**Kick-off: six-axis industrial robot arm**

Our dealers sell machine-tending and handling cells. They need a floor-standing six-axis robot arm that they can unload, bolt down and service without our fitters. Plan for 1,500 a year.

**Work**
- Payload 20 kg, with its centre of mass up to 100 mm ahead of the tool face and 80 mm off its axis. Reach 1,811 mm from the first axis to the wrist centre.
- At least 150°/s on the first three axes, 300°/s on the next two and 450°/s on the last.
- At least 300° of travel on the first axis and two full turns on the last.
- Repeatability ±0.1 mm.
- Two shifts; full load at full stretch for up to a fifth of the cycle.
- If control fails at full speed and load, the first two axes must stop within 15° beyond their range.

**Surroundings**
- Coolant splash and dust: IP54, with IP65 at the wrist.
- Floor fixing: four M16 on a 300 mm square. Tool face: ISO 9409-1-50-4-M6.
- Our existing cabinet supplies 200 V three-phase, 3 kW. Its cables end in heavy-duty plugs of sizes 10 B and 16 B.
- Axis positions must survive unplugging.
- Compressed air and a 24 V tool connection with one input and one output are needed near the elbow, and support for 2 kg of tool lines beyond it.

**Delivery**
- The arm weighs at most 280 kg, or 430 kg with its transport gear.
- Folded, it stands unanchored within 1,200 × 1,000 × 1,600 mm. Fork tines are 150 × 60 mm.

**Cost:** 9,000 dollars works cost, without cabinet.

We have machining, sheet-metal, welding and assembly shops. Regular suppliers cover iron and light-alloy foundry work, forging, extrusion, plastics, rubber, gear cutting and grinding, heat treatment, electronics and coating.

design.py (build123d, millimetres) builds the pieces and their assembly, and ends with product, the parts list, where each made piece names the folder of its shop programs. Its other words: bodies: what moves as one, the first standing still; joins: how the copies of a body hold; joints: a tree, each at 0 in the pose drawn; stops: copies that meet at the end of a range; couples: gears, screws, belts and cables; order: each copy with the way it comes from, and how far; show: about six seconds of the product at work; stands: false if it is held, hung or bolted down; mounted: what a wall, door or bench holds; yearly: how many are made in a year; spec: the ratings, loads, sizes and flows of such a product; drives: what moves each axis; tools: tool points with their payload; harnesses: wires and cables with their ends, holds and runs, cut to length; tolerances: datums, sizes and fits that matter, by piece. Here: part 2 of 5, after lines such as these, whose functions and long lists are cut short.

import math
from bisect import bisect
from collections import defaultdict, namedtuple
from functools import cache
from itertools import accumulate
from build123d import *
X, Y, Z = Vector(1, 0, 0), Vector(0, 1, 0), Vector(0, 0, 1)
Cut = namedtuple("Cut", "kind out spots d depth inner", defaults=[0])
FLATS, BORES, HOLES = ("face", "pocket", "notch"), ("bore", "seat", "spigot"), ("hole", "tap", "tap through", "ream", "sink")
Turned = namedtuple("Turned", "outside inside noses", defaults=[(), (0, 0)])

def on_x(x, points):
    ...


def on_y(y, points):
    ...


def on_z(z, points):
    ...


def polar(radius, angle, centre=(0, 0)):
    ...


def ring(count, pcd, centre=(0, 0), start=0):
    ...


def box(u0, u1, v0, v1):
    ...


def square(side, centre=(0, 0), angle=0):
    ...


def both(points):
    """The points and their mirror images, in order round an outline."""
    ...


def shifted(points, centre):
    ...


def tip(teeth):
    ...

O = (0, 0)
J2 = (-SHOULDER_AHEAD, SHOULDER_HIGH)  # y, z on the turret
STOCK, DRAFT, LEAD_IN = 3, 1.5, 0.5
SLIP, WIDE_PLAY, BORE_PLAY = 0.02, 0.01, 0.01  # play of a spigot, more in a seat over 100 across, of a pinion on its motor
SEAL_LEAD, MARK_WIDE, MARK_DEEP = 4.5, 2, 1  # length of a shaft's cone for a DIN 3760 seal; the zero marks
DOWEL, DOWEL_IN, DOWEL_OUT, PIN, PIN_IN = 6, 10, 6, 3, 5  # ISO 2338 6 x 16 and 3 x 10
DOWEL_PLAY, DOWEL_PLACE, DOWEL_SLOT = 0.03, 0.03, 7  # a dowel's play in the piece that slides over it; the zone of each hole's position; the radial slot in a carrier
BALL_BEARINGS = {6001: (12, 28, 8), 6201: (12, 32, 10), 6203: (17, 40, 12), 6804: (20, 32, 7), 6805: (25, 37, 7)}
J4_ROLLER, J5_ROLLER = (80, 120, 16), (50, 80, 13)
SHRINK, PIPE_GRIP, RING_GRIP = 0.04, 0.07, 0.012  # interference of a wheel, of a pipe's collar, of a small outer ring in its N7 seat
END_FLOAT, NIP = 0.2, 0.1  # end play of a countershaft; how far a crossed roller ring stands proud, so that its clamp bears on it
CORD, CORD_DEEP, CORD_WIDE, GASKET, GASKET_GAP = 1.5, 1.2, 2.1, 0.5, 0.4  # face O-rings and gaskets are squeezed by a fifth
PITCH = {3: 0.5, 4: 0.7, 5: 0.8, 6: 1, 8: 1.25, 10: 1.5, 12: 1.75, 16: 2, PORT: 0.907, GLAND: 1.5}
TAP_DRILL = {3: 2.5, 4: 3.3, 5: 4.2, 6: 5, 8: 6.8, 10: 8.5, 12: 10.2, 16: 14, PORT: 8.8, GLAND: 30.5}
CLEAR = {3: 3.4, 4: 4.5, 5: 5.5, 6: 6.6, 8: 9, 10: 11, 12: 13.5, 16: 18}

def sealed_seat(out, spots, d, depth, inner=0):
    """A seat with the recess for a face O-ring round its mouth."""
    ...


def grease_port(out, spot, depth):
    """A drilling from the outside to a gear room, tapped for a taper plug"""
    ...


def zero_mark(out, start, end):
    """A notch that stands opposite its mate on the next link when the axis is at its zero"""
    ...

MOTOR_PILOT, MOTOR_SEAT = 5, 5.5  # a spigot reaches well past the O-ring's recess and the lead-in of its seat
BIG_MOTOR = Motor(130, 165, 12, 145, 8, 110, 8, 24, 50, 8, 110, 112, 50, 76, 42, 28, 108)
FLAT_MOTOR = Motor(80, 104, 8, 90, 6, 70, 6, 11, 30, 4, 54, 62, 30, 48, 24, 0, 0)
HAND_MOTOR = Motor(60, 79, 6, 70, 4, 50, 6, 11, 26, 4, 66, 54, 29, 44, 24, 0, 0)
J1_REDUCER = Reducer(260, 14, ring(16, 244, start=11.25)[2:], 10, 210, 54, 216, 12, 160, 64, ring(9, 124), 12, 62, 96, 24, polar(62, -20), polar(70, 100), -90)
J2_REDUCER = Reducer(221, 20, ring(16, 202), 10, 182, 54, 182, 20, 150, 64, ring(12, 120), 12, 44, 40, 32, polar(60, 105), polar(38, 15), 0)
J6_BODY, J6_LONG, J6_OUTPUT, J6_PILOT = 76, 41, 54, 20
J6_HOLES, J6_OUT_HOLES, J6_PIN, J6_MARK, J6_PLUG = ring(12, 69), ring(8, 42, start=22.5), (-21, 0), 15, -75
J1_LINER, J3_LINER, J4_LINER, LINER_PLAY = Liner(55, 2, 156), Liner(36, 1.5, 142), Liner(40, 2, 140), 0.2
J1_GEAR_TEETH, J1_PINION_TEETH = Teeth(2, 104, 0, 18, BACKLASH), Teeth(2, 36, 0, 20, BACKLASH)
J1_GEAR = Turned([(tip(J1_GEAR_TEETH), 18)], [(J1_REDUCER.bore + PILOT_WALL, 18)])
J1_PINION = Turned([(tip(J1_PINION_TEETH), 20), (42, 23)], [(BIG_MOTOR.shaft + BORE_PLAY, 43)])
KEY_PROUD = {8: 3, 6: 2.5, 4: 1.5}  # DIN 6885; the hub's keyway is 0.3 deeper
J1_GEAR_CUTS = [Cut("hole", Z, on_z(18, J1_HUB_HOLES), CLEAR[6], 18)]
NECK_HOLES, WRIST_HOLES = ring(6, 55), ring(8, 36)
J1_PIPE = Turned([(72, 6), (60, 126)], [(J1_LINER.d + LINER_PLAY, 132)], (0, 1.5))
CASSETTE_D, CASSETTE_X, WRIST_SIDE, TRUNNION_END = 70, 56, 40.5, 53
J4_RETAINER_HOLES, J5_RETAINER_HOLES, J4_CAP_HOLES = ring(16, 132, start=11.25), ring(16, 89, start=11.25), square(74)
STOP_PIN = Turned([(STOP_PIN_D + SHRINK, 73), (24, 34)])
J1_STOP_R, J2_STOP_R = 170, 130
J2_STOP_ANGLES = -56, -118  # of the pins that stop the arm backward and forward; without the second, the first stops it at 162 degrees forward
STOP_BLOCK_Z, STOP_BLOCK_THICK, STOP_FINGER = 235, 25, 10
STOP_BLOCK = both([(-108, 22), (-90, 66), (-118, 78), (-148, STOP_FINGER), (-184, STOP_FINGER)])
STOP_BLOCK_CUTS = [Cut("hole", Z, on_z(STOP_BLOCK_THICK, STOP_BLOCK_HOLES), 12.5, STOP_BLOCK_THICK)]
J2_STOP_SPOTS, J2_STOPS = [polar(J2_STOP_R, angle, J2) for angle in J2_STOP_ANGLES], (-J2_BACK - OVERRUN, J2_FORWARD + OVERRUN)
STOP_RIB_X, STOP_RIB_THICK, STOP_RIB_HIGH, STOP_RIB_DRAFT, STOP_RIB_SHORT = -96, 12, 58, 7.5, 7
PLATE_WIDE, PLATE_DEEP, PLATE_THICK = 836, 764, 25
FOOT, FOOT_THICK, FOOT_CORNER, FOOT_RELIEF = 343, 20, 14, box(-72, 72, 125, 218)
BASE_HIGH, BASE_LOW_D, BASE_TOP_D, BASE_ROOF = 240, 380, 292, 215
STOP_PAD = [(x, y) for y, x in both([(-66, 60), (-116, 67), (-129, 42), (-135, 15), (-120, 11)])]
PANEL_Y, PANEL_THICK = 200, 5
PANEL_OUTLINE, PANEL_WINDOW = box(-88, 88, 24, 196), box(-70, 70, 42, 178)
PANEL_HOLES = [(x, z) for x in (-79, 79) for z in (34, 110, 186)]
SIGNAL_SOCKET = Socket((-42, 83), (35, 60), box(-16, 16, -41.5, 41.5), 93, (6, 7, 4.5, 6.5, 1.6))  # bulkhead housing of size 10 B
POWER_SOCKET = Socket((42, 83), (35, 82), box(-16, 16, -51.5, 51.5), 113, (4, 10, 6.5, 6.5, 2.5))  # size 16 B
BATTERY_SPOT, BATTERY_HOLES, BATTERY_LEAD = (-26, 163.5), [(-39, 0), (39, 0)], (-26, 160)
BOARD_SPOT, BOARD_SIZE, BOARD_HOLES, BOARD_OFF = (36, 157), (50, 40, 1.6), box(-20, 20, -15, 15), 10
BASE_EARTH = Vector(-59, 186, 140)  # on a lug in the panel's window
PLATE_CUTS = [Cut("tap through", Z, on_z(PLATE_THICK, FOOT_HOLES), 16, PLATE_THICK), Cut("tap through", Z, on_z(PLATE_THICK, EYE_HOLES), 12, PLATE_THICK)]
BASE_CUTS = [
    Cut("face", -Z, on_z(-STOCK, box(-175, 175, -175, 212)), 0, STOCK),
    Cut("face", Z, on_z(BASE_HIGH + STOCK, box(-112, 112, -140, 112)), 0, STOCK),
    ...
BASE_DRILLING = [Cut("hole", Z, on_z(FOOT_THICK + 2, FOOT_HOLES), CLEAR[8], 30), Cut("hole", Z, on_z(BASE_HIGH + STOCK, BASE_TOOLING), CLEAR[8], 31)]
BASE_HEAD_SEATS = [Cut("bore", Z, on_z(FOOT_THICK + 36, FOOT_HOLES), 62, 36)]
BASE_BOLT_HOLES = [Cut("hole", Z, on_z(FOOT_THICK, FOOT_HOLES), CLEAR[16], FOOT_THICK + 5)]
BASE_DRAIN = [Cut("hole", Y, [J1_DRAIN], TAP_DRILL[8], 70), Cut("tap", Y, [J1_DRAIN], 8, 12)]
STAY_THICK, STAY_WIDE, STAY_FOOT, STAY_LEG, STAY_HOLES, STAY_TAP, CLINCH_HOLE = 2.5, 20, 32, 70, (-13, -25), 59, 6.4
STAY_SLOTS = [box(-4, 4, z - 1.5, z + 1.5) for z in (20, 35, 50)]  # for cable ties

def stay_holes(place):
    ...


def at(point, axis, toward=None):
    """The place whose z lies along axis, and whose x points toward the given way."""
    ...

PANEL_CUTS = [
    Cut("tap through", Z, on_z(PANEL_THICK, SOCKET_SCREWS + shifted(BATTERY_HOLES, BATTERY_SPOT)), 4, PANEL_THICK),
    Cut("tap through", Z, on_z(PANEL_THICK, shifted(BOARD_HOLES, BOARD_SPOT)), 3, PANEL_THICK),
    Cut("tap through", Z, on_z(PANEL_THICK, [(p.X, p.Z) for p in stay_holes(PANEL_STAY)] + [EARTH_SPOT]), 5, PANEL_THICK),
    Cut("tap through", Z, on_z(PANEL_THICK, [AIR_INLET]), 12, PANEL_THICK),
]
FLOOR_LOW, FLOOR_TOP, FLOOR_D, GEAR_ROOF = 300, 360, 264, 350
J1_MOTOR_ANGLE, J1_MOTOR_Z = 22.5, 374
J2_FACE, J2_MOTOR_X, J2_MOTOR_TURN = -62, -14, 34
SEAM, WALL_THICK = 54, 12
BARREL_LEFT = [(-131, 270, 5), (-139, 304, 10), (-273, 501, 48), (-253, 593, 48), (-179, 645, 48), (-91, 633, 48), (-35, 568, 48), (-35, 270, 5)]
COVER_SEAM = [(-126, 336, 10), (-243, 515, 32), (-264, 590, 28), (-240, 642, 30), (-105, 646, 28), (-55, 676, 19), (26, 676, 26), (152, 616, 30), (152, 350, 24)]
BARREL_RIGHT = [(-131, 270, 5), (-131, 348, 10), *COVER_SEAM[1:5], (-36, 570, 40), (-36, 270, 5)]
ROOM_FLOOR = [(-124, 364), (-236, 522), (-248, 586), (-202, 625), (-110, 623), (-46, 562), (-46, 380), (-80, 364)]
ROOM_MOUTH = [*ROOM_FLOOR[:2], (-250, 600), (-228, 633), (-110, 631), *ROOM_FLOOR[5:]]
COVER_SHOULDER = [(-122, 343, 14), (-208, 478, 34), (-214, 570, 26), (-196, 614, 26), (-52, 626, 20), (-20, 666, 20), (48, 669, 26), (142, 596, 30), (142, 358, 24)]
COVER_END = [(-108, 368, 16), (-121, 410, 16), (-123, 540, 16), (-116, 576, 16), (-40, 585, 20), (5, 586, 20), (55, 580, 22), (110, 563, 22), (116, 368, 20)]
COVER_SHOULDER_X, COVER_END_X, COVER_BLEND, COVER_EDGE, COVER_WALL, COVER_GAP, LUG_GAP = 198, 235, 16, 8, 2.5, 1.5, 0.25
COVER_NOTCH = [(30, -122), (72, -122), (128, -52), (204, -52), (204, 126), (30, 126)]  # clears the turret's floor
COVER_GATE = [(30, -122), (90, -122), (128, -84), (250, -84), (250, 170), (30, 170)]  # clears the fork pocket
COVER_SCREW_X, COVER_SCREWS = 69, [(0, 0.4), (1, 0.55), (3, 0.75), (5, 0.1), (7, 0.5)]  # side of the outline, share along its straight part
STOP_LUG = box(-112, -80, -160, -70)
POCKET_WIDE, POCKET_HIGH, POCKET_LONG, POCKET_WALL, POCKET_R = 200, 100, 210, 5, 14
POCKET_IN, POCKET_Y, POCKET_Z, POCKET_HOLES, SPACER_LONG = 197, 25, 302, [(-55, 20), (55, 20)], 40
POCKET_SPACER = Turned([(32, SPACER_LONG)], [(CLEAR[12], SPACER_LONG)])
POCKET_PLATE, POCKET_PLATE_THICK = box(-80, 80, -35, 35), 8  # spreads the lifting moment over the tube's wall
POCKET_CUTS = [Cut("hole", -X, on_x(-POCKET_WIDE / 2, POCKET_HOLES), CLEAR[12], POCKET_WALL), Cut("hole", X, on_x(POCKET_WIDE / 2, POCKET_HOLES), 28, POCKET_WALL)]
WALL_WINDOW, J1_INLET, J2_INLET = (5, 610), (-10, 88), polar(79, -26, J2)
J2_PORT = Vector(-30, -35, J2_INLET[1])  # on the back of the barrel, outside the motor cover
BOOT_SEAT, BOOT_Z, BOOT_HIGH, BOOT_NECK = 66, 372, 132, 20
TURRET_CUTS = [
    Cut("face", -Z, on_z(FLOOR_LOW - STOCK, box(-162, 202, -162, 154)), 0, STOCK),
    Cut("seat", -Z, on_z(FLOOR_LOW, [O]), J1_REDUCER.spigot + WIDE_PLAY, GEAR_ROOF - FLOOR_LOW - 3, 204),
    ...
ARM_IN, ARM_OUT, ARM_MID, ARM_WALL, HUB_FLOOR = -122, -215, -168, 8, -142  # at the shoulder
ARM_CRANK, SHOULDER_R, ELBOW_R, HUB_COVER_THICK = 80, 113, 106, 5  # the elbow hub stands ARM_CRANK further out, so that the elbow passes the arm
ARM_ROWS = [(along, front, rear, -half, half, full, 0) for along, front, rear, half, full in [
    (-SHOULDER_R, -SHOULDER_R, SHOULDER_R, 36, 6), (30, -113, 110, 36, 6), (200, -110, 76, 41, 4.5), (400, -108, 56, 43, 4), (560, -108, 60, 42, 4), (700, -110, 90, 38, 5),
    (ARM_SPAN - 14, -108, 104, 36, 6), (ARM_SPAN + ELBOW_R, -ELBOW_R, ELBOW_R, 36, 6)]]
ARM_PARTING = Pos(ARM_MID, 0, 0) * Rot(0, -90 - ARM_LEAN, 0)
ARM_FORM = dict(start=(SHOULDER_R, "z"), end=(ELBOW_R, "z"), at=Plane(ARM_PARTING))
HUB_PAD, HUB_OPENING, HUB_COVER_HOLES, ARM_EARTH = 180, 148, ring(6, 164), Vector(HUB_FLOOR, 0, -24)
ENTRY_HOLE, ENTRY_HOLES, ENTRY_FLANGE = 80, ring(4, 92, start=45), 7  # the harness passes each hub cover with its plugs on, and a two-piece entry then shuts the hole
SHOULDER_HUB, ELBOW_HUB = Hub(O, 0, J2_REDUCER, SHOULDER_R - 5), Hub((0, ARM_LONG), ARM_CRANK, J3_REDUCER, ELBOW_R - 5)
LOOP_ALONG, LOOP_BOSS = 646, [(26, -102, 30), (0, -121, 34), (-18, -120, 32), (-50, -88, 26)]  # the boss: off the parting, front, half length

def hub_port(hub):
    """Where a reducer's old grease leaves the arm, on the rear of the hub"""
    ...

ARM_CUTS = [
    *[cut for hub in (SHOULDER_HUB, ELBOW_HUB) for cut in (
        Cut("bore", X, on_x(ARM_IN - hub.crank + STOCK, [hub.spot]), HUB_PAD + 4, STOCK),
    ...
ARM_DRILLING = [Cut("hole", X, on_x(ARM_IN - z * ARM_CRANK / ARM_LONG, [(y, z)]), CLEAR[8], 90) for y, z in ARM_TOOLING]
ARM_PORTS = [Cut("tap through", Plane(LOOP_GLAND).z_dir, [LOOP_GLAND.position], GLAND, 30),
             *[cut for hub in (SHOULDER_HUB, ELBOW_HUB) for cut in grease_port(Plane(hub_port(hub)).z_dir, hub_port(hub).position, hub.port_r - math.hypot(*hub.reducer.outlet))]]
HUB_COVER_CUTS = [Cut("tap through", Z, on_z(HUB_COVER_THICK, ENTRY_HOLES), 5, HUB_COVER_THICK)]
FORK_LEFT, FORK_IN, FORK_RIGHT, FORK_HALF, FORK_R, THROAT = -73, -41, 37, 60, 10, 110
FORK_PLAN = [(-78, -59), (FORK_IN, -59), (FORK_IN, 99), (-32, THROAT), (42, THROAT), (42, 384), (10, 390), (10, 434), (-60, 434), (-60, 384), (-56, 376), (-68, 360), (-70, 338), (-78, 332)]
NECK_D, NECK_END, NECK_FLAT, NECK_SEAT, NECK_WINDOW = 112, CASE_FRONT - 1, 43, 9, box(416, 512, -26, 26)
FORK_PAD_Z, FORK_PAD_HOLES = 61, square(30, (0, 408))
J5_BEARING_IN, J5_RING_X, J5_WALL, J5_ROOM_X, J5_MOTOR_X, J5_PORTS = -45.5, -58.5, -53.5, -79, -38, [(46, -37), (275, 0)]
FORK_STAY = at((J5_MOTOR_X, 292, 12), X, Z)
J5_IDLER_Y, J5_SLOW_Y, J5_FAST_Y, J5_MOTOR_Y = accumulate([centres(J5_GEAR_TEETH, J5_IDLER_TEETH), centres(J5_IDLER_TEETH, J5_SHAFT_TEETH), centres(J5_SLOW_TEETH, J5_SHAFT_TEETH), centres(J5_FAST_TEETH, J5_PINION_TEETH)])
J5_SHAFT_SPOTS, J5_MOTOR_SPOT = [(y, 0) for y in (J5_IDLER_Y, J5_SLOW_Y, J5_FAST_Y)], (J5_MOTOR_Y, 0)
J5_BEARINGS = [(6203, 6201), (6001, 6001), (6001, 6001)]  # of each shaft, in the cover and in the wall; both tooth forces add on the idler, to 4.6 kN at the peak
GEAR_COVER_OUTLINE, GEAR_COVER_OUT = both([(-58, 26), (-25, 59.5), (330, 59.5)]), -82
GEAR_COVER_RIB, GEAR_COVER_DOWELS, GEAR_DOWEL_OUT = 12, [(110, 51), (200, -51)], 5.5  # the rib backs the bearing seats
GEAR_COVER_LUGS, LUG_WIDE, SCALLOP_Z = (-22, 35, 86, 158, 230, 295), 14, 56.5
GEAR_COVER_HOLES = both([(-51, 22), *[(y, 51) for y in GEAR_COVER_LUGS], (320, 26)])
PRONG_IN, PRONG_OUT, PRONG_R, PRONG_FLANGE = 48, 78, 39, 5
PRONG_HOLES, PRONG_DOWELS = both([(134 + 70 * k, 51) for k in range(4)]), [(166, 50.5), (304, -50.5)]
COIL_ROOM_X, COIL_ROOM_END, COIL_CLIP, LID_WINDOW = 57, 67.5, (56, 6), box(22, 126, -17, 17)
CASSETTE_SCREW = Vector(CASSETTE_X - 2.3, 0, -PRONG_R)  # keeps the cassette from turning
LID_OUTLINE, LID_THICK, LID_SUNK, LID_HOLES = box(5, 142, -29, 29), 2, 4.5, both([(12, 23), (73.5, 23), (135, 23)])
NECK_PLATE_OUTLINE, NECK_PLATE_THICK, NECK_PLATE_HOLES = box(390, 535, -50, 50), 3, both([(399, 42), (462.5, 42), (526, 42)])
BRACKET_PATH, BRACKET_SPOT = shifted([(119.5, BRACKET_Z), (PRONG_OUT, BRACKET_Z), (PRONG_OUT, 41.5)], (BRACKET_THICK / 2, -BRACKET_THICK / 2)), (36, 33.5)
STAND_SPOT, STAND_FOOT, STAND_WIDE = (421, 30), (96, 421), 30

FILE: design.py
FOREARM_CUTS = [
    Cut("face", -X, on_x(FORK_LEFT - 5, box(-62, 338, -62, 62)), 0, 5),
    Cut("bore", -X, on_x(FORK_LEFT, [O]), 101, J5_RING_X + NIP - FORK_LEFT, 58),
    Cut("pocket", -X, on_x(FORK_LEFT, box(22, 100, -44, 44)), 0, 13, 10.5),
    Cut("pocket", -X, on_x(FORK_LEFT, box(66, 296, -44, 44)), 0, J5_WALL - FORK_LEFT, 10.5),
    Cut("seat", -X, on_x(J5_RING_X + NIP, [O]), 80, J5_BEARING_IN - J5_RING_X - NIP),
    Cut("seat", -X, on_x(J5_BEARING_IN, [O]), 70, 5.5),
    *[cut for p, (_, number) in zip(J5_SHAFT_SPOTS, J5_BEARINGS) for _, d, wide in [BALL_BEARINGS[number]] for cut in (
        Cut("seat", -X, on_x(J5_WALL, [p]), d - RING_GRIP, wide),
        Cut("bore", -X, on_x(J5_WALL + wide, [p]), d - 6, 0.5))],
    Cut("ream", -X, on_x(FORK_LEFT, GEAR_COVER_DOWELS), DOWEL, DOWEL_IN + DOWEL_OUT - GEAR_DOWEL_OUT),
    Cut("tap through", X, on_x(FORK_IN, J5_RETAINER_HOLES), 3, FORK_IN - J5_RING_X),
    Cut("tap", -X, on_x(FORK_LEFT, GEAR_COVER_HOLES), 4, 11),
    Cut("pocket", X, on_x(FORK_RIGHT + 5, box(98, 376, -70, 70)), 0, 5, 10.5),
    Cut("pocket", X, on_x(NECK_FLAT + 5, box(372, 540, -66, 66)), 0, 5 + GASKET_GAP, 10.5),
    Cut("pocket", X, on_x(J5_MOTOR_X + STOCK, box(J5_MOTOR_Y - 42, 316, -41.5, 41.5)), 0, STOCK, 10.5),
    Cut("tap", X, stay_holes(FORK_STAY), 5, 7),
    *sealed_seat(X, on_x(J5_MOTOR_X, [J5_MOTOR_SPOT]), FLAT_MOTOR.spigot, MOTOR_SEAT),
    Cut("bore", X, on_x(J5_MOTOR_X - MOTOR_SEAT, [J5_MOTOR_SPOT]), 30, 10.5),
    Cut("tap through", -X, on_x(J5_WALL, ring(4, FLAT_MOTOR.pcd, J5_MOTOR_SPOT, 45)), 6, J5_MOTOR_X - J5_WALL),
    Cut("tap", X, on_x(FORK_RIGHT, PRONG_HOLES), 5, 8.5),
    Cut("ream", X, on_x(FORK_RIGHT, PRONG_DOWELS), DOWEL, DOWEL_IN),
    Cut("tap", X, on_x(NECK_FLAT - GASKET_GAP, NECK_PLATE_HOLES), 5, 10.5),
    Cut("tap", X, on_x(NECK_FLAT - GASKET_GAP, [STAND_SPOT]), 4, 8.5),
    Cut("pocket", X, on_x(24, box(372, 444, FORK_PAD_Z, FORK_PAD_Z + 22)), 0, 48, 10.5),
    Cut("face", Y, on_y(NECK_END + 4.5, square(NECK_D + 2)), 0, 4.5),
    Cut("seat", Y, on_y(NECK_END, [O]), 70 + SLIP, NECK_SEAT, 16),  # takes the J4 spindle on flange sealant, which keeps water out of the neck
    Cut("bore", Y, on_y(NECK_END - NECK_SEAT, [O]), J4_LINER.d + LINER_PLAY, 31, 30),
    Cut("tap", Y, on_y(NECK_END - NECK_SEAT, NECK_HOLES), 8, 20),
    zero_mark(Y, *on_y(NECK_END, [(0, NECK_D / 2 - 8), (0, NECK_D / 2 + 2)])),
]
FOREARM_DRILLING = [Cut("tap", Z, on_z(FORK_PAD_Z, FORK_PAD_HOLES), 5, 10), Cut("tap", -Y, [Vector(-51, FORK_PLAN[0][1], 0)], 6, 8), Cut("tap", X, [Vector(FORK_IN, 94, 30)], 4, 6)]
GEAR_COVER_FIELD = FORK_LEFT - GEAR_COVER_OUT
GEAR_COVER_THICK = GEAR_COVER_FIELD + GEAR_COVER_RIB
GEAR_COVER_CUTS = [
    *[Cut("bore", X, on_x(FORK_LEFT, [p]), d, FORK_LEFT - J5_ROOM_X) for p, d in zip([O, *J5_SHAFT_SPOTS, J5_MOTOR_SPOT], (101, 86, 38, 80, 32))],
    *[cut for p, (number, _) in zip(J5_SHAFT_SPOTS, J5_BEARINGS) for _, d, wide in [BALL_BEARINGS[number]] for cut in (
        Cut("seat", X, on_x(J5_ROOM_X, [p]), d, wide + END_FLOAT),
        Cut("bore", X, on_x(J5_ROOM_X - wide - END_FLOAT, [p]), d - 6, 0.5))],
    Cut("hole", X, on_x(FORK_LEFT, GEAR_COVER_HOLES), CLEAR[4], GEAR_COVER_FIELD),
    Cut("ream", X, on_x(FORK_LEFT, GEAR_COVER_DOWELS), DOWEL + DOWEL_PLAY, GEAR_DOWEL_OUT),
    Cut("tap through", X, on_x(FORK_LEFT, J5_PORTS), 8, GEAR_COVER_FIELD),
    *[Cut("pocket", X, on_x(FORK_LEFT, box(y0 + LUG_WIDE / 2, y1 - LUG_WIDE / 2, hand * SCALLOP_Z, hand * 80)), 0, GEAR_COVER_FIELD + 0.5, 10.5)
      for y0, y1 in zip(GEAR_COVER_LUGS, GEAR_COVER_LUGS[1:]) for hand in (1, -1)],
    *[Cut("pocket", -X, on_x(GEAR_COVER_OUT - GEAR_COVER_RIB, field), 0, GEAR_COVER_RIB, 10.5)
      for field in (box(-75, 345, 25, 64), box(-75, 345, -64, -25), box(-70, 60, -37, 37), box(212, 340, -37, 37))],
]
PRONG_CUTS = [
    Cut("face", -X, on_x(FORK_RIGHT - STOCK, box(108, 374, -61, 61)), 0, STOCK),
    Cut("seat", -X, on_x(PRONG_IN, [O]), CASSETTE_D, COIL_ROOM_END - PRONG_IN),  # this seat and the dowels' holes are cut in one set-up
    Cut("ream", -X, on_x(FORK_RIGHT, PRONG_DOWELS), DOWEL + DOWEL_PLAY, DOWEL_OUT + 1),
    zero_mark(-X, *on_x(PRONG_IN, [(2.5 - PRONG_R, 0), (-4 - PRONG_R, 0)])),
    Cut("hole", -X, on_x(FORK_RIGHT, PRONG_HOLES), CLEAR[5], PRONG_FLANGE + 1),
    Cut("bore", X, on_x(FORK_RIGHT + PRONG_FLANGE + 1, PRONG_HOLES), 9.5, 1),
    Cut("pocket", X, on_x(PRONG_OUT, box(4.5, 142.5, -29.5, 29.5)), 0, LID_SUNK, 6),
    Cut("tap", X, on_x(PRONG_OUT - LID_SUNK, LID_HOLES[1::3]), 4, 8),
    Cut("tap through", X, on_x(PRONG_OUT - LID_SUNK, LID_HOLES[0::3] + LID_HOLES[2::3]), 4, 7),
    Cut("tap through", X, on_x(COIL_ROOM_X, [COIL_CLIP]), 4, COIL_ROOM_X - PRONG_IN),
    Cut("tap", X, on_x(PRONG_OUT, [BRACKET_SPOT]), 4, 10),
]
PRONG_DRILLING = [Cut("tap through", -Z, [CASSETTE_SCREW], 4, 4.5)]

# ---------------------------------------------------------------- wrist; the flange faces -z
WRIST_TOP, WRIST_FOOT, MOTOR_PLATE_THICK, MOTOR_PLATE_R = 98, -38, 9, 4
# Height, left, right, half depth, corner chamfer.
WRIST_ROWS = [(WRIST_FOOT - 1, -38, 40, 38, 3), (14, -38, 40, 38, 3), (34, -37, 40, 36.5, 11), (100, -30, 39, 29, 11)]
WRIST_ROOM_ROWS = [(WRIST_FOOT - 40, -31.5, 35, 31.5, 5.5), (30, -31.5, 35, 31.5, 5.5), (90, -26.5, 34, 25.5, 8)]
MOTOR_PLATE_OUTLINE, MOTOR_PLATE_HOLES = box(-38, 40, -38, 38), box(-32.5, 34.5, -32.5, 32.5)
MOTOR_PLATE_PINS, WRIST_BOSS, WRIST_SPIGOT = [(22, 34.75), (-22, -34.75)], J5_BEARING_IN + 5, J5_BEARING_IN - 3.8
WRIST_CUTS = [
    Cut("face", -Z, on_z(WRIST_FOOT - 1, square(84)), 0, 1),  # this rim takes flange sealant, which keeps water out of the wrist
    Cut("tap", -Z, on_z(WRIST_FOOT, MOTOR_PLATE_HOLES), 4, 13),
    Cut("ream", -Z, on_z(WRIST_FOOT, MOTOR_PLATE_PINS), PIN + DOWEL_PLAY, PIN_IN + 1),
    Cut("face", -X, on_x(WRIST_SPIGOT - 1, square(54)), 0, 1),
    Cut("spigot", -X, on_x(WRIST_SPIGOT, [O]), 72, WRIST_BOSS - WRIST_SPIGOT, J5_ROLLER[0]),
    Cut("tap through", -X, on_x(WRIST_SPIGOT, WRIST_HOLES), 5, 18),
    Cut("face", X, on_x(TRUNNION_END + 1, square(30)), 0, 1),
    Cut("spigot", X, on_x(TRUNNION_END, [O]), 36, TRUNNION_END - WRIST_SIDE, 25),
    Cut("seat", X, on_x(TRUNNION_END, [O]), 18, 19),
    zero_mark(X, *on_x(WRIST_ROWS[0][2], [(0, -31), (0, -41)])),
]
MOTOR_PLATE_CUTS = [
    *sealed_seat(Z, on_z(WRIST_FOOT, [O]), HAND_MOTOR.spigot, MOTOR_PLATE_THICK),
    Cut("bore", -Z, on_z(WRIST_FOOT - MOTOR_PLATE_THICK, [O]), HAND_MOTOR.spigot + 2 * CORD_WIDE, CORD_DEEP),
    Cut("ream", Z, on_z(WRIST_FOOT, MOTOR_PLATE_PINS), PIN, PIN_IN),
    Cut("hole", Z, on_z(WRIST_FOOT, MOTOR_PLATE_HOLES), CLEAR[4], MOTOR_PLATE_THICK),
    Cut("tap through", Z, on_z(WRIST_FOOT, J6_HOLES + ring(4, HAND_MOTOR.pcd, start=45)), 4, MOTOR_PLATE_THICK),
]
TOOL_FLANGE = Turned([(63, 11)], [(0, 5), (31.5, 6)])  # ISO 9409-1-50-4-M6; its floor shuts the reducer's grease in
TOOL_FLANGE_CUTS = [
    Cut("hole", Z, on_z(11, J6_OUT_HOLES), CLEAR[4], 11),
    Cut("bore", Z, on_z(11, J6_OUT_HOLES), 7.5, 4.5),
    Cut("tap through", Z, on_z(11, ring(4, 50, start=45)), 6, 11),
    Cut("ream", Z, on_z(11, [(25, 0)]), 6, 7),
    *sealed_seat(-Z, on_z(0, [O]), J6_PILOT, 3.3),
    Cut("ream", -Z, on_z(0, [J6_PIN]), PIN, PIN_IN),
    zero_mark(-Z, *on_z(0, [polar(r, -J6_MARK) for r in (27, 34)])),
]


# ================================================================ lofted bodies
def section(x, y0, y1, z0, z1, n, mid, slope, side):
    """The outline across X at x: y0 to y1 wide at height mid, z0 to z1 high. n: 2 an ellipse, 3 full, 6 nearly square; (above, below) if they differ. Both halves lean in from mid by slope, the draft."""
    y, half, edges = (y0 + y1) / 2, (y1 - y0) / 2, []
    for high, power in zip((z1 - mid, z0 - mid), n if isinstance(n, tuple) else (n, n)):
        if abs(high) < 1e-6:
            edges.append(Edge.make_line((x, y1, mid), (x, y0, mid)))
            continue
        lean = min(slope * abs(high), 0.6 * half)
        turns = [k * math.pi / 400 for k in range(401)]
        rise = [abs(math.sin(t)) ** (2 / power) if 0 < k < 400 else 0 for k, t in enumerate(turns)]
        fine = [Vector(x, y + (half - lean * r) * math.copysign(abs(math.cos(t)) ** (2 / power), math.cos(t)), mid + high * r) for t, r in zip(turns, rise)]
        run = [0, *accumulate((b - a).length for a, b in zip(fine, fine[1:]))]
        spots = [(bisect(run, s := run[-1] * k / 12) - 1, s) for k in range(1, 12)]
        points = [fine[0], *(fine[i] + (fine[i + 1] - fine[i]) * ((s - run[i]) / (run[i + 1] - run[i])) for i, s in spots), fine[-1]]
        ways = [Vector(0, -lean, way * high).normalized() * (run[-1] / 12) for way in (1, -1)]
        edges.append(Edge.make_spline(points, ways, parameters=list(range(13)), scale=False))
    return Wire([edges[side < 0], Edge.make_line((x, y0, mid), (x, y1, mid))] if side else edges)


def rounded(s, depth, how):
    """Rows that close the end s over depth: a "dome", a barrel about "y" or "z" (which narrows at its tip, for draft), or "flat" with an edge of that radius."""
    x, y0, y1, z0, z1, n, mid = s
    y, out = (y0 + y1) / 2, []
    for f in (0.12, 0.2, 0.3, 0.4, 0.5, 0.6, 0.7, 0.8, 0.87, 0.93, 0.97, 0.99, 1):
        fy, fz = {"dome": (f, f), "y": (1, f), "z": (f, 1 - (1 - f) ** 4 * 1.3), "flat": (1, 1)}[how]
        edge = abs(depth) * (1 - f) * (how == "flat")
        out.append((x + depth * (1 - math.sqrt(1 - f * f)), y + (y0 - y) * fy + edge, y + (y1 - y) * fy - edge, mid + (z0 - mid) * fz + edge, mid + (z1 - mid) * fz - edge, n, mid))
    return out


def even(rows):
    """Rows at even steps, on curves that pass through the given ones and never overshoot them: a loft through uneven sections bulges."""
    flat = [(*r[:5], *(r[5] if isinstance(r[5], tuple) else (r[5], r[5])), r[6]) for r in rows]
    steps = [math.hypot(b[0] - a[0], max(abs(v - u) for u, v in zip(a[1:5], b[1:5]))) for a, b in zip(flat, flat[1:])]
    rates = [[(v - u) / h for u, v in zip(a, b)] for a, b, h in zip(flat, flat[1:], steps)]
    slopes = [rates[0], *([2 * p * q / (p + q) if p * q > 0 else 0 for p, q in zip(a, b)] for a, b in zip(rates, rates[1:])), rates[-1]]
    out, count = [], min(max(round(sum(steps) / 15), 20), 40)
    for i in range(count):
        s, k = i * sum(steps) / (count - 1), 0
        while k < len(steps) - 1 and s > steps[k]:
            s, k = s - steps[k], k + 1
        t, h = s / steps[k], steps[k]
        r = [(1 + 2 * t) * (1 - t) ** 2 * a + t * (1 - t) ** 2 * h * p + t * t * (3 - 2 * t) * b + t * t * (t - 1) * h * q for a, b, p, q in zip(flat[k], flat[k + 1], slopes[k], slopes[k + 1])]
        out.append((*r[:5], (r[5], r[6]), r[7]))
    return out


def laid(rows, wall, start, end, past):
    rows = [(*r[:5], r[5] if len(r) > 5 else 2.5, r[6] if len(r) > 6 else (r[3] + r[4]) / 2) for r in rows]
    if wall:
        slope = lambda k, i: (rows[min(k + 1, len(rows) - 1)][i] - rows[max(k - 1, 0)][i]) / (rows[min(k + 1, len(rows) - 1)][0] - rows[max(k - 1, 0)][0])
        rows = [(r[0], *(r[i] + wall * math.hypot(1, slope(k, i)) * (1 if i % 2 else -1) for i in range(1, 5)), *r[5:]) for k, r in enumerate(rows)]
    for way, how in ((1, start), (-1, end)):
        first, rest = (rows[0], rows[1:]) if way > 0 else (rows[-1], rows[-2::-1])
        first = (first[0] + way * (wall if how else -past * bool(wall)), *first[1:])
        rows = ((rounded(first, way * max(how[0] - wall, 1), how[1]) if how else [first]) + rest)[::way]
    return even(rows)


def body(rows, wall=0.0, start=None, end=None, side=0, past=1.0, draft=1.5, at=Plane.XY):
    """A smooth solid along X through rows (x, y0, y1, z0, z1, n, mid); n and mid may be left off; mid = z0 (a flat bottom) is for solid bodies with square or dome ends only.
    start, end: (depth, "dome", "y", "z" or "flat") closes that end inside the first or last x, round or with an edge radius, and the next row lies further in than depth; None cuts it square and leaves it open.
    With wall: the room inside, which runs past an open end. side: 1 or -1 gives only what lies above or below mid; a room then reaches 1 past it, so that a half shell is the one less the other. at: where X, Y and Z lie."""
    rows = [(*r[:6], r[6] - side * bool(wall)) for r in laid(rows, wall, start, end, past)]
    near = [(rows[max(k - 1, 0)], rows[min(k + 1, len(rows) - 1)]) for k in range(len(rows))]
    steep = [min(math.hypot(1, max(abs(b[1] - a[1]), abs(b[2] - a[2])) / (b[0] - a[0])), 4) for a, b in near]
    return Solid.make_loft([at * section(*r, math.tan(math.radians(draft)) * s, side) for r, s in zip(rows, steep)])


# ================================================================ features
def outline(spots, radius=0):
    face = Face(Wire.make_polygon(spots))
    return face.fillet_2d(radius, face.vertices()) if radius else face


def prism(spots, way, radius=0):
    return Solid.extrude(outline(spots, radius), way)


def inset(spots, by, normal):
    """The polygon with every side moved inward."""
    turn = sum(a.cross(b).dot(normal) for a, b in zip(spots, spots[1:] + spots[:1]))
    inward = [normal.cross(b - a).normalized() * math.copysign(1, turn) for a, b in zip(spots, spots[1:] + spots[:1])]
    return [p + (inward[k - 1] + inward[k]) * (by / (1 + inward[k - 1].dot(inward[k]))) for k, p in enumerate(spots)]


def drafted(spots, way, radius=0, draft=DRAFT, twice=False):
    """A prism that narrows along way; twice: to both sides of the outline, which is then the parting."""
    small = inset(spots, way.length * math.tan(math.radians(draft)), way.normalized())
    levels = [[p - way for p in small]] * twice + [spots, [p + way for p in small]]
    return Solid.make_loft([outline(level, radius).outer_wire() for level in levels], ruled=True)


def rod(spot, way, d, end_d=None):
    plane = Plane(Vector(spot), z_dir=way)
    return Solid.make_cylinder(d / 2, way.length, plane) if end_d is None else Solid.make_cone(d / 2, end_d / 2, way.length, plane)


def spun(profile):
    """A body of revolution about z from (radius, z) corners."""
    return Solid.revolve(outline(on_y(0, profile)), 360, Axis.Z)


def eased(solid, radius, pick):
    return solid.fillet(radius, [e for e in solid.edges() if pick(e.center())])


def drill_point(r, deep):
    """140 degrees, with its chisel edge."""
    return [(r, -deep), (0.1, -deep - 0.36 * r), (0, -deep - 0.36 * r)]


def cutter(cut):
    """What a round feature takes away, with its mouth at z = 0."""
    r, deep = cut.d / 2, cut.depth
    if cut.kind == "tap":
        core, drilled = TAP_DRILL[cut.d] / 2, deep + 3 * PITCH[cut.d]
        return spun([(0, 0), (r, 0), (r, -deep), (core, -deep), *drill_point(core, drilled)])
    if cut.kind == "ream":
        return spun([(0, 0), (r, 0), *drill_point(r, deep + 1)])
    if cut.kind == "seat":
        return spun([(0, 0), (r + LEAD_IN, 0), (r, -LEAD_IN), (r, -deep), (0, -deep)])
    if cut.kind == "sink":
        return spun([(0, 0), (r, 0), (1, 1 - deep), (0, 1 - deep)])
    return spun(box(cut.inner / 2 if cut.kind == "spigot" else 0, r, -deep, 0))


def machine(cuts):
    """Takes the listed faces, pockets, bores and holes from the part that is being built."""
    flats = [prism(cut.spots, cut.out * -cut.depth, cut.inner) for cut in cuts if cut.kind in FLATS]
    bores, holes = ([cutter(cut).moved(at(spot, cut.out)) for cut in cuts if cut.kind in kinds for spot in cut.spots] for kinds in (BORES, HOLES))
    for tools in filter(None, (flats, bores, holes)):
        add(tools, mode=Mode.SUBTRACT)


def stepped(steps, sign, square_at=0, noses=(0, 0)):
    """(radius, z) corners of a row of diameters, with a lead-in at each free end but for the diameter square_at."""
    ends = [0, *accumulate(length for _, length in steps)]
    corners = [(d / 2, z) for (d, _), z0, z1 in zip(steps, ends, ends[1:]) for z in (z0, z1)]
    (r0, z0), (r1, z1) = corners[0], corners[-1]
    (off0, long0), (off1, long1) = ((nose, SEAL_LEAD) if nose else (LEAD_IN, LEAD_IN) for nose in noses)
    first = [(r0 - sign * off0, z0), (r0, z0 + long0)] if 2 * r0 not in (0, square_at) else [(r0, z0)]
    last = [(r1, z1 - long1), (r1 - sign * off1, z1)] if 2 * r1 not in (0, square_at) else [(r1, z1)]
    return first + corners[1:-1] + last


def length_of(shape):
    return sum(length for _, length in shape.outside)


def root_of(teeth):
    return tip(teeth) - 4.5 * teeth.module


def tooth_outline(teeth):
    """20 degree involute, with a tooth centred on +x."""
    pitch_r, alpha = teeth.module * teeth.count / 2, math.radians(20)
    base, top, root = pitch_r * math.cos(alpha), tip(teeth) / 2, root_of(teeth) / 2
    half = (math.pi / 2 + 2 * teeth.shift * math.tan(alpha) - teeth.backlash / teeth.module) / teeth.count + math.tan(alpha) - alpha
    low = max(root, base)
    radii = [low + (top - low) * share for share in (0, 0.15, 0.4, 0.7, 1)]
    flank = [(r, math.degrees(half - math.tan(math.acos(base / r)) + math.acos(base / r))) for r in radii]
    edges, step = [], 360 / teeth.count
    for k in range(teeth.count):
        rise, fall = ([Vector(*polar(r, k * step + side * a)) for r, a in flank] for side in (-1, 1))
        feet = [Vector(*polar(root, k * step + a)) for a in (-flank[0][1], flank[0][1], step - flank[0][1])]
        edges += [Edge.make_line(feet[0], rise[0])] if root < base else []
        edges += [Edge.make_spline(rise), Edge.make_line(rise[-1], fall[-1]), Edge.make_spline(fall[::-1])]
        edges += [Edge.make_line(fall[0], feet[1])] if root < base else []
        edges += [Edge.make_line(feet[1], feet[2])]
    return Wire(edges)


def keyway_top(motor):
    return motor.shaft / 2 + KEY_PROUD[motor.key] + 0.3


def turned(shape, teeth=None, cuts=(), keyed_to=None, keyway_end=0):
    bore, rim = stepped(shape.inside or [(0, length_of(shape))], -1), root_of(teeth) - 0.1 if teeth else 0
    outside = [(rim if teeth and d == tip(teeth) else d, length) for d, length in shape.outside]
    with BuildPart() as piece:
        with BuildSketch(Plane.XZ):
            Polygon(*dict.fromkeys((round(r, 6), z) for r, z in stepped(outside, 1, rim, shape.noses) + bore[::-1]), align=None)
        revolve(axis=Axis.Z)
        machine(cuts)
        if keyed_to:
            with BuildSketch(Plane.XY.offset(keyway_end)):
                Rectangle(keyway_top(keyed_to), keyed_to.key, align=(Align.MIN, Align.CENTER))
            extrude(amount=length_of(shape), mode=Mode.SUBTRACT)
        if teeth:
            extrude(Pos(0, 0, teeth.start) * Face(tooth_outline(teeth), [Wire.make_circle(rim / 2)]), amount=teeth.width, dir=Z)
    return piece.part


def plate(shape, thick, holes=(), windows=(), cuts=(), radius=4, window_radius=2):
    """A flat piece on z = 0; shape and each window is a diameter or a list of corners, holes are (diameter, places)."""
    with BuildPart() as piece:
        with BuildSketch():
            for rim, r, mode in [(shape, radius, Mode.ADD), *[(window, window_radius, Mode.SUBTRACT) for window in windows]]:
                if isinstance(rim, list):
                    add(outline(on_z(0, rim), r), mode=mode)
                else:
                    Circle(rim / 2, mode=mode)
            for d, places in holes:
                with Locations(*places):
                    Circle(d / 2, mode=Mode.SUBTRACT)
        extrude(amount=thick, dir=Z)
        machine(cuts)
    return piece.part


def liner(tube):
    return plate(tube.d, tube.long, windows=[tube.d - 2 * tube.wall])


def folded(path, thick, y0, y1):
    """Sheet bent square along path (x, z of its middle), with an inner radius of one thickness."""
    spots = on_y(y0, path)
    normals = [Y.cross(b - a).normalized() * (thick / 2) for a, b in zip(spots, spots[1:])]
    moves = [normals[0], *(a + b for a, b in zip(normals, normals[1:])), normals[-1]]
    face = outline([p + m for p, m in zip(spots, moves)] + [p - m for p, m in zip(spots, moves)][::-1])
    for before, p, after, move in zip(spots, spots[1:], spots[2:], moves[1:]):
        hollow = move * math.copysign(1, move.dot(before + after - p * 2))
        for corner, radius in ((p + hollow, thick), (p - hollow, 2 * thick)):
            face = face.fillet_2d(radius, [face.vertices().sort_by_distance(corner)[0]])
    return Solid.extrude(face, Y * (y1 - y0))

def blend_points(corners):
    """For each corner of an outline the start, middle and end of its blend, each with the inward normal."""
    spots, out = [Vector(0, y, z) for y, z, _ in corners], []
    for k, p in enumerate(spots):
        back, on = spots[k - 1] - p, spots[(k + 1) % len(spots)] - p
        a, b = (p + way.normalized() * min(corners[k][2], 0.48 * back.length, 0.48 * on.length) for way in (back, on))
        out.append([(q, way.cross(X).normalized()) for q, way in ((a, -back), ((a + b) / 4 + p / 2, b - a), (b, on))])
    return out


def blended(x, triples):
    edges = []
    for k, (a, m, b) in enumerate(triples):
        a, m, b, c = (p + X * x for p in (a, m, b, triples[(k + 1) % len(triples)][0]))
        edges += [Edge.make_bezier(a, m * 2 - (a + b) / 2, b), Edge.make_line(b, c)]
    return Wire(edges)


def contour(x, corners):
    return blended(x, [[p for p, _ in corner] for corner in blend_points(corners)])


# ================================================================ base
def make_floor_plate():
    return plate(box(-PLATE_WIDE / 2, PLATE_WIDE / 2, -PLATE_DEEP / 2, PLATE_DEEP / 2), PLATE_THICK, cuts=PLATE_CUTS)


@cache
def base_outside():
    half = FOOT / 2
    corners = on_z(-STOCK, both([(half, half - FOOT_CORNER), (half - FOOT_CORNER, half), (FOOT_CORNER - half, half), (-half, half - FOOT_CORNER)]))
    with BuildPart() as base:
        with BuildSketch(Plane.XZ) as profile:
            Polygon((0, -STOCK), (FOOT, -STOCK), (FOOT, FOOT_THICK + 2), (BASE_LOW_D / 2 - 4, FOOT_THICK + 2), (BASE_TOP_D / 2, BASE_HIGH - 4), (0, BASE_HIGH - 4), align=None)
            fillet(profile.vertices().filter_by_position(Axis.X, 100, 200), 7)
        revolve(axis=Axis.Z)
        add(drafted(corners, Z * 260, 5, 2), mode=Mode.INTERSECT)
        add(rod((0, 0, BASE_HIGH - 6), Z * (6 + STOCK), 190, 188))
        add(drafted(on_z(BASE_HIGH - 6, STOP_PAD), Z * (6 + STOCK), 4, 5))
        add(eased(drafted(on_z(-STOCK, box(-95, 95, 100, PANEL_Y + 5.8)), Z * 201, 6, 1.1), 2, lambda c: c.Z > 197))
    return base.part


@cache
def base_room():
    with BuildPart() as room:
        with BuildSketch(Plane.XZ) as profile:
            Polygon((0, -30), (152, -30), (156, -STOCK), (152, 90), (134, BASE_ROOF - 2), (0, BASE_ROOF - 2), align=None)
            fillet(profile.vertices().group_by(Axis.Y)[-1].sort_by(Axis.X)[-1], 14)
        revolve(axis=Axis.Z)
        add(prism(on_y(60, PANEL_WINDOW), Y * 165, 12))
        add(prism(on_y(BASE_EARTH.Y + STOCK, shifted(box(-20, 10, -10, 10), (BASE_EARTH.X, BASE_EARTH.Z))), Y * -22, 4), mode=Mode.SUBTRACT)
    return room.part


def make_base():
    with BuildPart() as base:
        add(base_outside())
        add(base_room(), mode=Mode.SUBTRACT)
        machine(BASE_CUTS + BASE_DRILLING + BASE_HEAD_SEATS)
        machine(BASE_BOLT_HOLES + BASE_DRAIN)
    return base.part


def make_connector_panel():
    windows = [shifted(box(-w / 2, w / 2, -h / 2, h / 2), spot) for spot, (w, h), *_ in (SIGNAL_SOCKET, POWER_SOCKET)]
    return plate(PANEL_OUTLINE, PANEL_THICK, [(CLEAR[5], PANEL_HOLES), (10, [BATTERY_LEAD])], windows, PANEL_CUTS)


def make_battery_board():
    w, h, thick = BOARD_SIZE
    return plate(box(-w / 2, w / 2, -h / 2, h / 2), thick, [(3.2, BOARD_HOLES)], radius=0)


STAY_PATH = [(-STAY_FOOT, STAY_THICK / 2), (STAY_THICK / 2, STAY_THICK / 2), (STAY_THICK / 2, STAY_LEG)]


def make_cable_stay():
    with BuildPart() as stay:
        add(folded(STAY_PATH, STAY_THICK, -STAY_WIDE / 2, STAY_WIDE / 2))
        with Locations(*[(x, 0, STAY_THICK) for x in STAY_HOLES]):
            Hole(CLEAR[5] / 2, STAY_THICK)
        add([prism(on_x(0, slot), X * STAY_THICK) for slot in STAY_SLOTS], mode=Mode.SUBTRACT)
        machine([Cut("hole", X, [Vector(STAY_THICK, 0, STAY_TAP)], CLINCH_HOLE, STAY_THICK)])
    return stay.part


def make_stop_block():
    return plate(STOP_BLOCK, STOP_BLOCK_THICK, cuts=STOP_BLOCK_CUTS)


def make_stop_pin():
    return turned(STOP_PIN)


def make_j1_pipe():
    return turned(J1_PIPE)


def make_j1_liner():
    return liner(J1_LINER)


def make_j1_centre_gear():
    return turned(J1_GEAR, J1_GEAR_TEETH, J1_GEAR_CUTS)


def make_j1_pinion():
    return turned(J1_PINION, J1_PINION_TEETH, keyed_to=BIG_MOTOR)


# ================================================================ turret
def cover_corners(x):
    """The motor cover's outline at x: it tapers from the seam to the shoulder, and turns there into the broad chamfer."""
    past = x - COVER_SHOULDER_X
    ramp = max(past, 0) if abs(past) > COVER_BLEND else (past + COVER_BLEND) ** 2 / (4 * COVER_BLEND)
    side, chamfer_long = COVER_SHOULDER_X - SEAM, COVER_END_X - COVER_SHOULDER_X
    return [[b + (b - a) * (past - ramp) / side + (c - b) * ramp / chamfer_long for a, b, c in zip(*corner)] for corner in zip(COVER_SEAM, COVER_SHOULDER, COVER_END)]


def cover_section(x, wall):
    here, ahead = blend_points(cover_corners(x)), blend_points(cover_corners(x + 0.1))
    return blended(x, [[p + n * wall * math.hypot(1, (q - p).dot(n) / 0.1) for (p, n), (q, _) in zip(a, b)] for a, b in zip(here, ahead)])


def cover_body(start, wall):
    blend = [COVER_SHOULDER_X + COVER_BLEND * (k / 3 - 1) for k in range(7)]
    lofts = [Solid.make_loft([cover_section(x, wall) for x in run]) for run in ([start, blend[0]], blend, [blend[-1], COVER_END_X - wall])]
    skin = [f for loft in lofts for f in loft.faces() if f.bounding_box().size.X > 1]
    solid = Solid(Shell([*skin, lofts[0].faces().sort_by(Axis.X)[0], lofts[-1].faces().sort_by(Axis.X)[-1]])).fix()
    return eased(solid, COVER_EDGE - wall, lambda c: c.X > COVER_END_X - wall - 0.01)


def cover_screws():
    """Where each of the cover's screws meets its skin, and the way out."""
    far_x, out = COVER_SHOULDER_X - COVER_BLEND, []
    along = (COVER_SCREW_X - SEAM) / (far_x - SEAM)
    for k, share in COVER_SCREWS:
        (a, b), (c, d) = ([blend_points(cover_corners(x))[corner][end][0] + X * x for corner, end in ((k, 2), (k + 1, 0))] for x in (SEAM, far_x))
        p, q = a + (b - a) * share, c + (d - c) * share
        out.append((p + (q - p) * along, (q - p).cross((b - a) * (1 - along) + (d - c) * along).normalized()))
    return out


COVER_CUTS = [Cut("pocket", -Z, on_z(334, COVER_GATE), 0, 21, 8), Cut("pocket", -Z, on_z(354, COVER_NOTCH), 0, 20, 8)]
COVER_DRILLING = [Cut("hole", out, [p + out], CLEAR[5], COVER_WALL + 2) for p, out in cover_screws()]
TURRET_DRILLING = [Cut("tap through", out, [p - out * (COVER_WALL + LUG_GAP)], 5, 10) for p, out in cover_screws()] + [*grease_port(Y, J2_PORT, J2_PORT.Y - J2_INLET[0])]


def make_motor_cover():
    with BuildPart() as cover:
        add(cover_body(SEAM + COVER_GAP, 0))
        add(cover_body(SEAM - 5, COVER_WALL), mode=Mode.SUBTRACT)
        machine(COVER_CUTS + COVER_DRILLING)
    return cover.part


@cache
def turret_casting():
    low = FLOOR_LOW - STOCK
    with BuildPart() as turret:
        add(Solid.make_loft([contour(J2_FACE - STOCK, BARREL_LEFT), contour(SEAM, BARREL_RIGHT)], ruled=True))
        split(bisect_by=Plane.XY.offset(low))
        add(rod((0, 0, low), Z * (FLOOR_TOP - low), FLOOR_D))
        add(rod((0, 0, FLOOR_TOP), Z * (BOOT_Z - FLOOR_TOP), BOOT_SEAT + 24, BOOT_SEAT + 22))
        add(prism(on_z(low, box(20, 80, -131, -60)), Z * 37, 3))
        add(prism(on_z(low, STOP_LUG), Z * 61, 4))
        add(rod((J2_FACE - STOCK, *J2_STOP_SPOTS[1]), X * 60, 64, 60))  # the forward pin's seat lies on the barrel's edge
        add(prism(on_y(-144, [(-90, low), (-50, low), (-50, 402), (-70, 402), (-108, 356), (-90, 340)]), Y * 70))
        add(prism(on_z(low, box(SPACER_LONG - POCKET_IN - STOCK, -60, -46, 114)), Z * (FLOOR_TOP - low), 6))
        add(prism(on_z(low, box(44, POCKET_IN + STOCK, -46, 121)), Z * (J1_MOTOR_Z + STOCK - low), 6))
        wall = Solid.extrude(Face(contour(SEAM - WALL_THICK, COVER_SEAM)), X * WALL_THICK)
        add(wall & prism(on_x(0, box(-72, 200, 300, 700)), X * 100))
        add(prism(on_x(SEAM - WALL_THICK, [(-135, 600), (-135, 642), (-104, 648), (-70, 665), (-70, 560)]), X * WALL_THICK))
        motor_room = [outline(on_x(x, corners), 12).outer_wire() for x, corners in ((J2_MOTOR_X + STOCK, ROOM_FLOOR), (SEAM + 5, ROOM_MOUTH))]
        add(eased(Solid.make_loft(motor_room, ruled=True), 4, lambda c: c.X < J2_MOTOR_X + 4), mode=Mode.SUBTRACT)
        for p, out in cover_screws():  # lugs under the cover's screws
            lug = Plane(p - out * (COVER_WALL + LUG_GAP), x_dir=X - out * out.X, z_dir=out)
            add(lug * prism(on_z(0, box(-19, 8, -6, 6)), Z * -10, 3))
        add(rod((SEAM + 1, *WALL_WINDOW), X * -(WALL_THICK + 2), 56), mode=Mode.SUBTRACT)
        add(rod((0, 0, low), Z * (GEAR_ROOF - 3 - low), J1_REDUCER.spigot - 8), mode=Mode.SUBTRACT)
        add(rod((0, 0, low), Z * (BOOT_Z - low), 54), mode=Mode.SUBTRACT)
        add(rod((J2_FACE - STOCK, *J2), X * 24, J2_REDUCER.spigot - 9), mode=Mode.SUBTRACT)
        add(rod((J2_FACE - STOCK, *J2), X * 60, BIG_MOTOR.spigot - 8), mode=Mode.SUBTRACT)
    return turret.part


def make_turret():
    with BuildPart() as turret:
        add(turret_casting())
        machine(TURRET_CUTS + TURRET_DRILLING)
    return turret.part


def make_fork_pocket():
    with BuildPart() as pocket:
        with BuildSketch(Plane.XZ):
            RectangleRounded(POCKET_WIDE, POCKET_HIGH, POCKET_R)
            RectangleRounded(POCKET_WIDE - 2 * POCKET_WALL, POCKET_HIGH - 2 * POCKET_WALL, POCKET_R - POCKET_WALL, mode=Mode.SUBTRACT)
        extrude(amount=POCKET_LONG / 2, both=True)
        machine(POCKET_CUTS)
    return pocket.part


def make_pocket_plate():
    return plate(POCKET_PLATE, POCKET_PLATE_THICK, [(CLEAR[12], POCKET_HOLES)])


def make_pocket_spacer():
    return turned(POCKET_SPACER)


# ================================================================ lower arm
def stop_rib():
    """Its ends meet the buffers on the turret"""
    first, last = J2_STOP_ANGLES[0] - J2_STOPS[0] + STOP_RIB_SHORT, J2_STOP_ANGLES[1] - J2_STOPS[1] + 360 - STOP_RIB_SHORT
    middle = Edge.make_circle(J2_STOP_R, start_angle=first, end_angle=last)
    with BuildPart() as rib:
        for down in (0, STOP_RIB_HIGH):
            with BuildSketch(Plane.XY.offset(-down)):
                SlotArc(middle, STOP_RIB_THICK + 2 * down * math.tan(math.radians(STOP_RIB_DRAFT)))
        loft(ruled=True)
    return rib.part


@cache
def arm_outside():
    with BuildPart() as arm:
        add(body(ARM_ROWS, **ARM_FORM))
        for hub in (SHOULDER_HUB, ELBOW_HUB):
            add(rod((ARM_IN - hub.crank + STOCK, *hub.spot), X * -40, HUB_PAD, HUB_PAD + 12))
            add(rod((ARM_OUT - hub.crank - STOCK, *hub.spot), X * 40, HUB_PAD, HUB_PAD + 12))
            add(hub_port(hub) * drafted(on_x(-26, box(-11, 11, -28, 0.5)), X * 35, 3))
        add(ARM_PARTING * Solid.make_loft([outline(on_z(z, box(LOOP_ALONG - half, LOOP_ALONG + half, front, 2 * half - 120)), 4).outer_wire() for z, front, half in LOOP_BOSS], ruled=True))
        add(at((STOP_RIB_X, 0, 0), X, Y) * stop_rib())
    return arm.part


@cache
def arm_room():
    with BuildPart() as room:
        add(body(ARM_ROWS, ARM_WALL, **ARM_FORM))
        for hub in (SHOULDER_HUB, ELBOW_HUB):
            floor, rim = HUB_FLOOR - hub.crank - 2, ARM_OUT - hub.crank + 16
            add(rod((floor, *hub.spot), X * 24, HUB_OPENING + 10, HUB_OPENING + 34), mode=Mode.SUBTRACT)
            well = [(0, 0), (HUB_OPENING / 2, 0), (HUB_PAD / 2 - 3, floor - rim - 6), (HUB_PAD / 2 - 3, floor - rim), (HUB_OPENING / 2, floor - rim), (HUB_OPENING / 2, floor - rim + 22), (0, floor - rim + 22)]
            add(at((floor, *hub.spot), -X) * spun(well))
    return room.part


def make_lower_arm():
    with BuildPart() as arm:
        add(arm_outside())
        add(arm_room(), mode=Mode.SUBTRACT)
        machine(ARM_CUTS + ARM_DRILLING)
        machine(ARM_PORTS)
    return arm.part


def make_hub_cover():
    return plate(HUB_PAD - 2, HUB_COVER_THICK, [(CLEAR[5], HUB_COVER_HOLES)], [ENTRY_HOLE], HUB_COVER_CUTS)
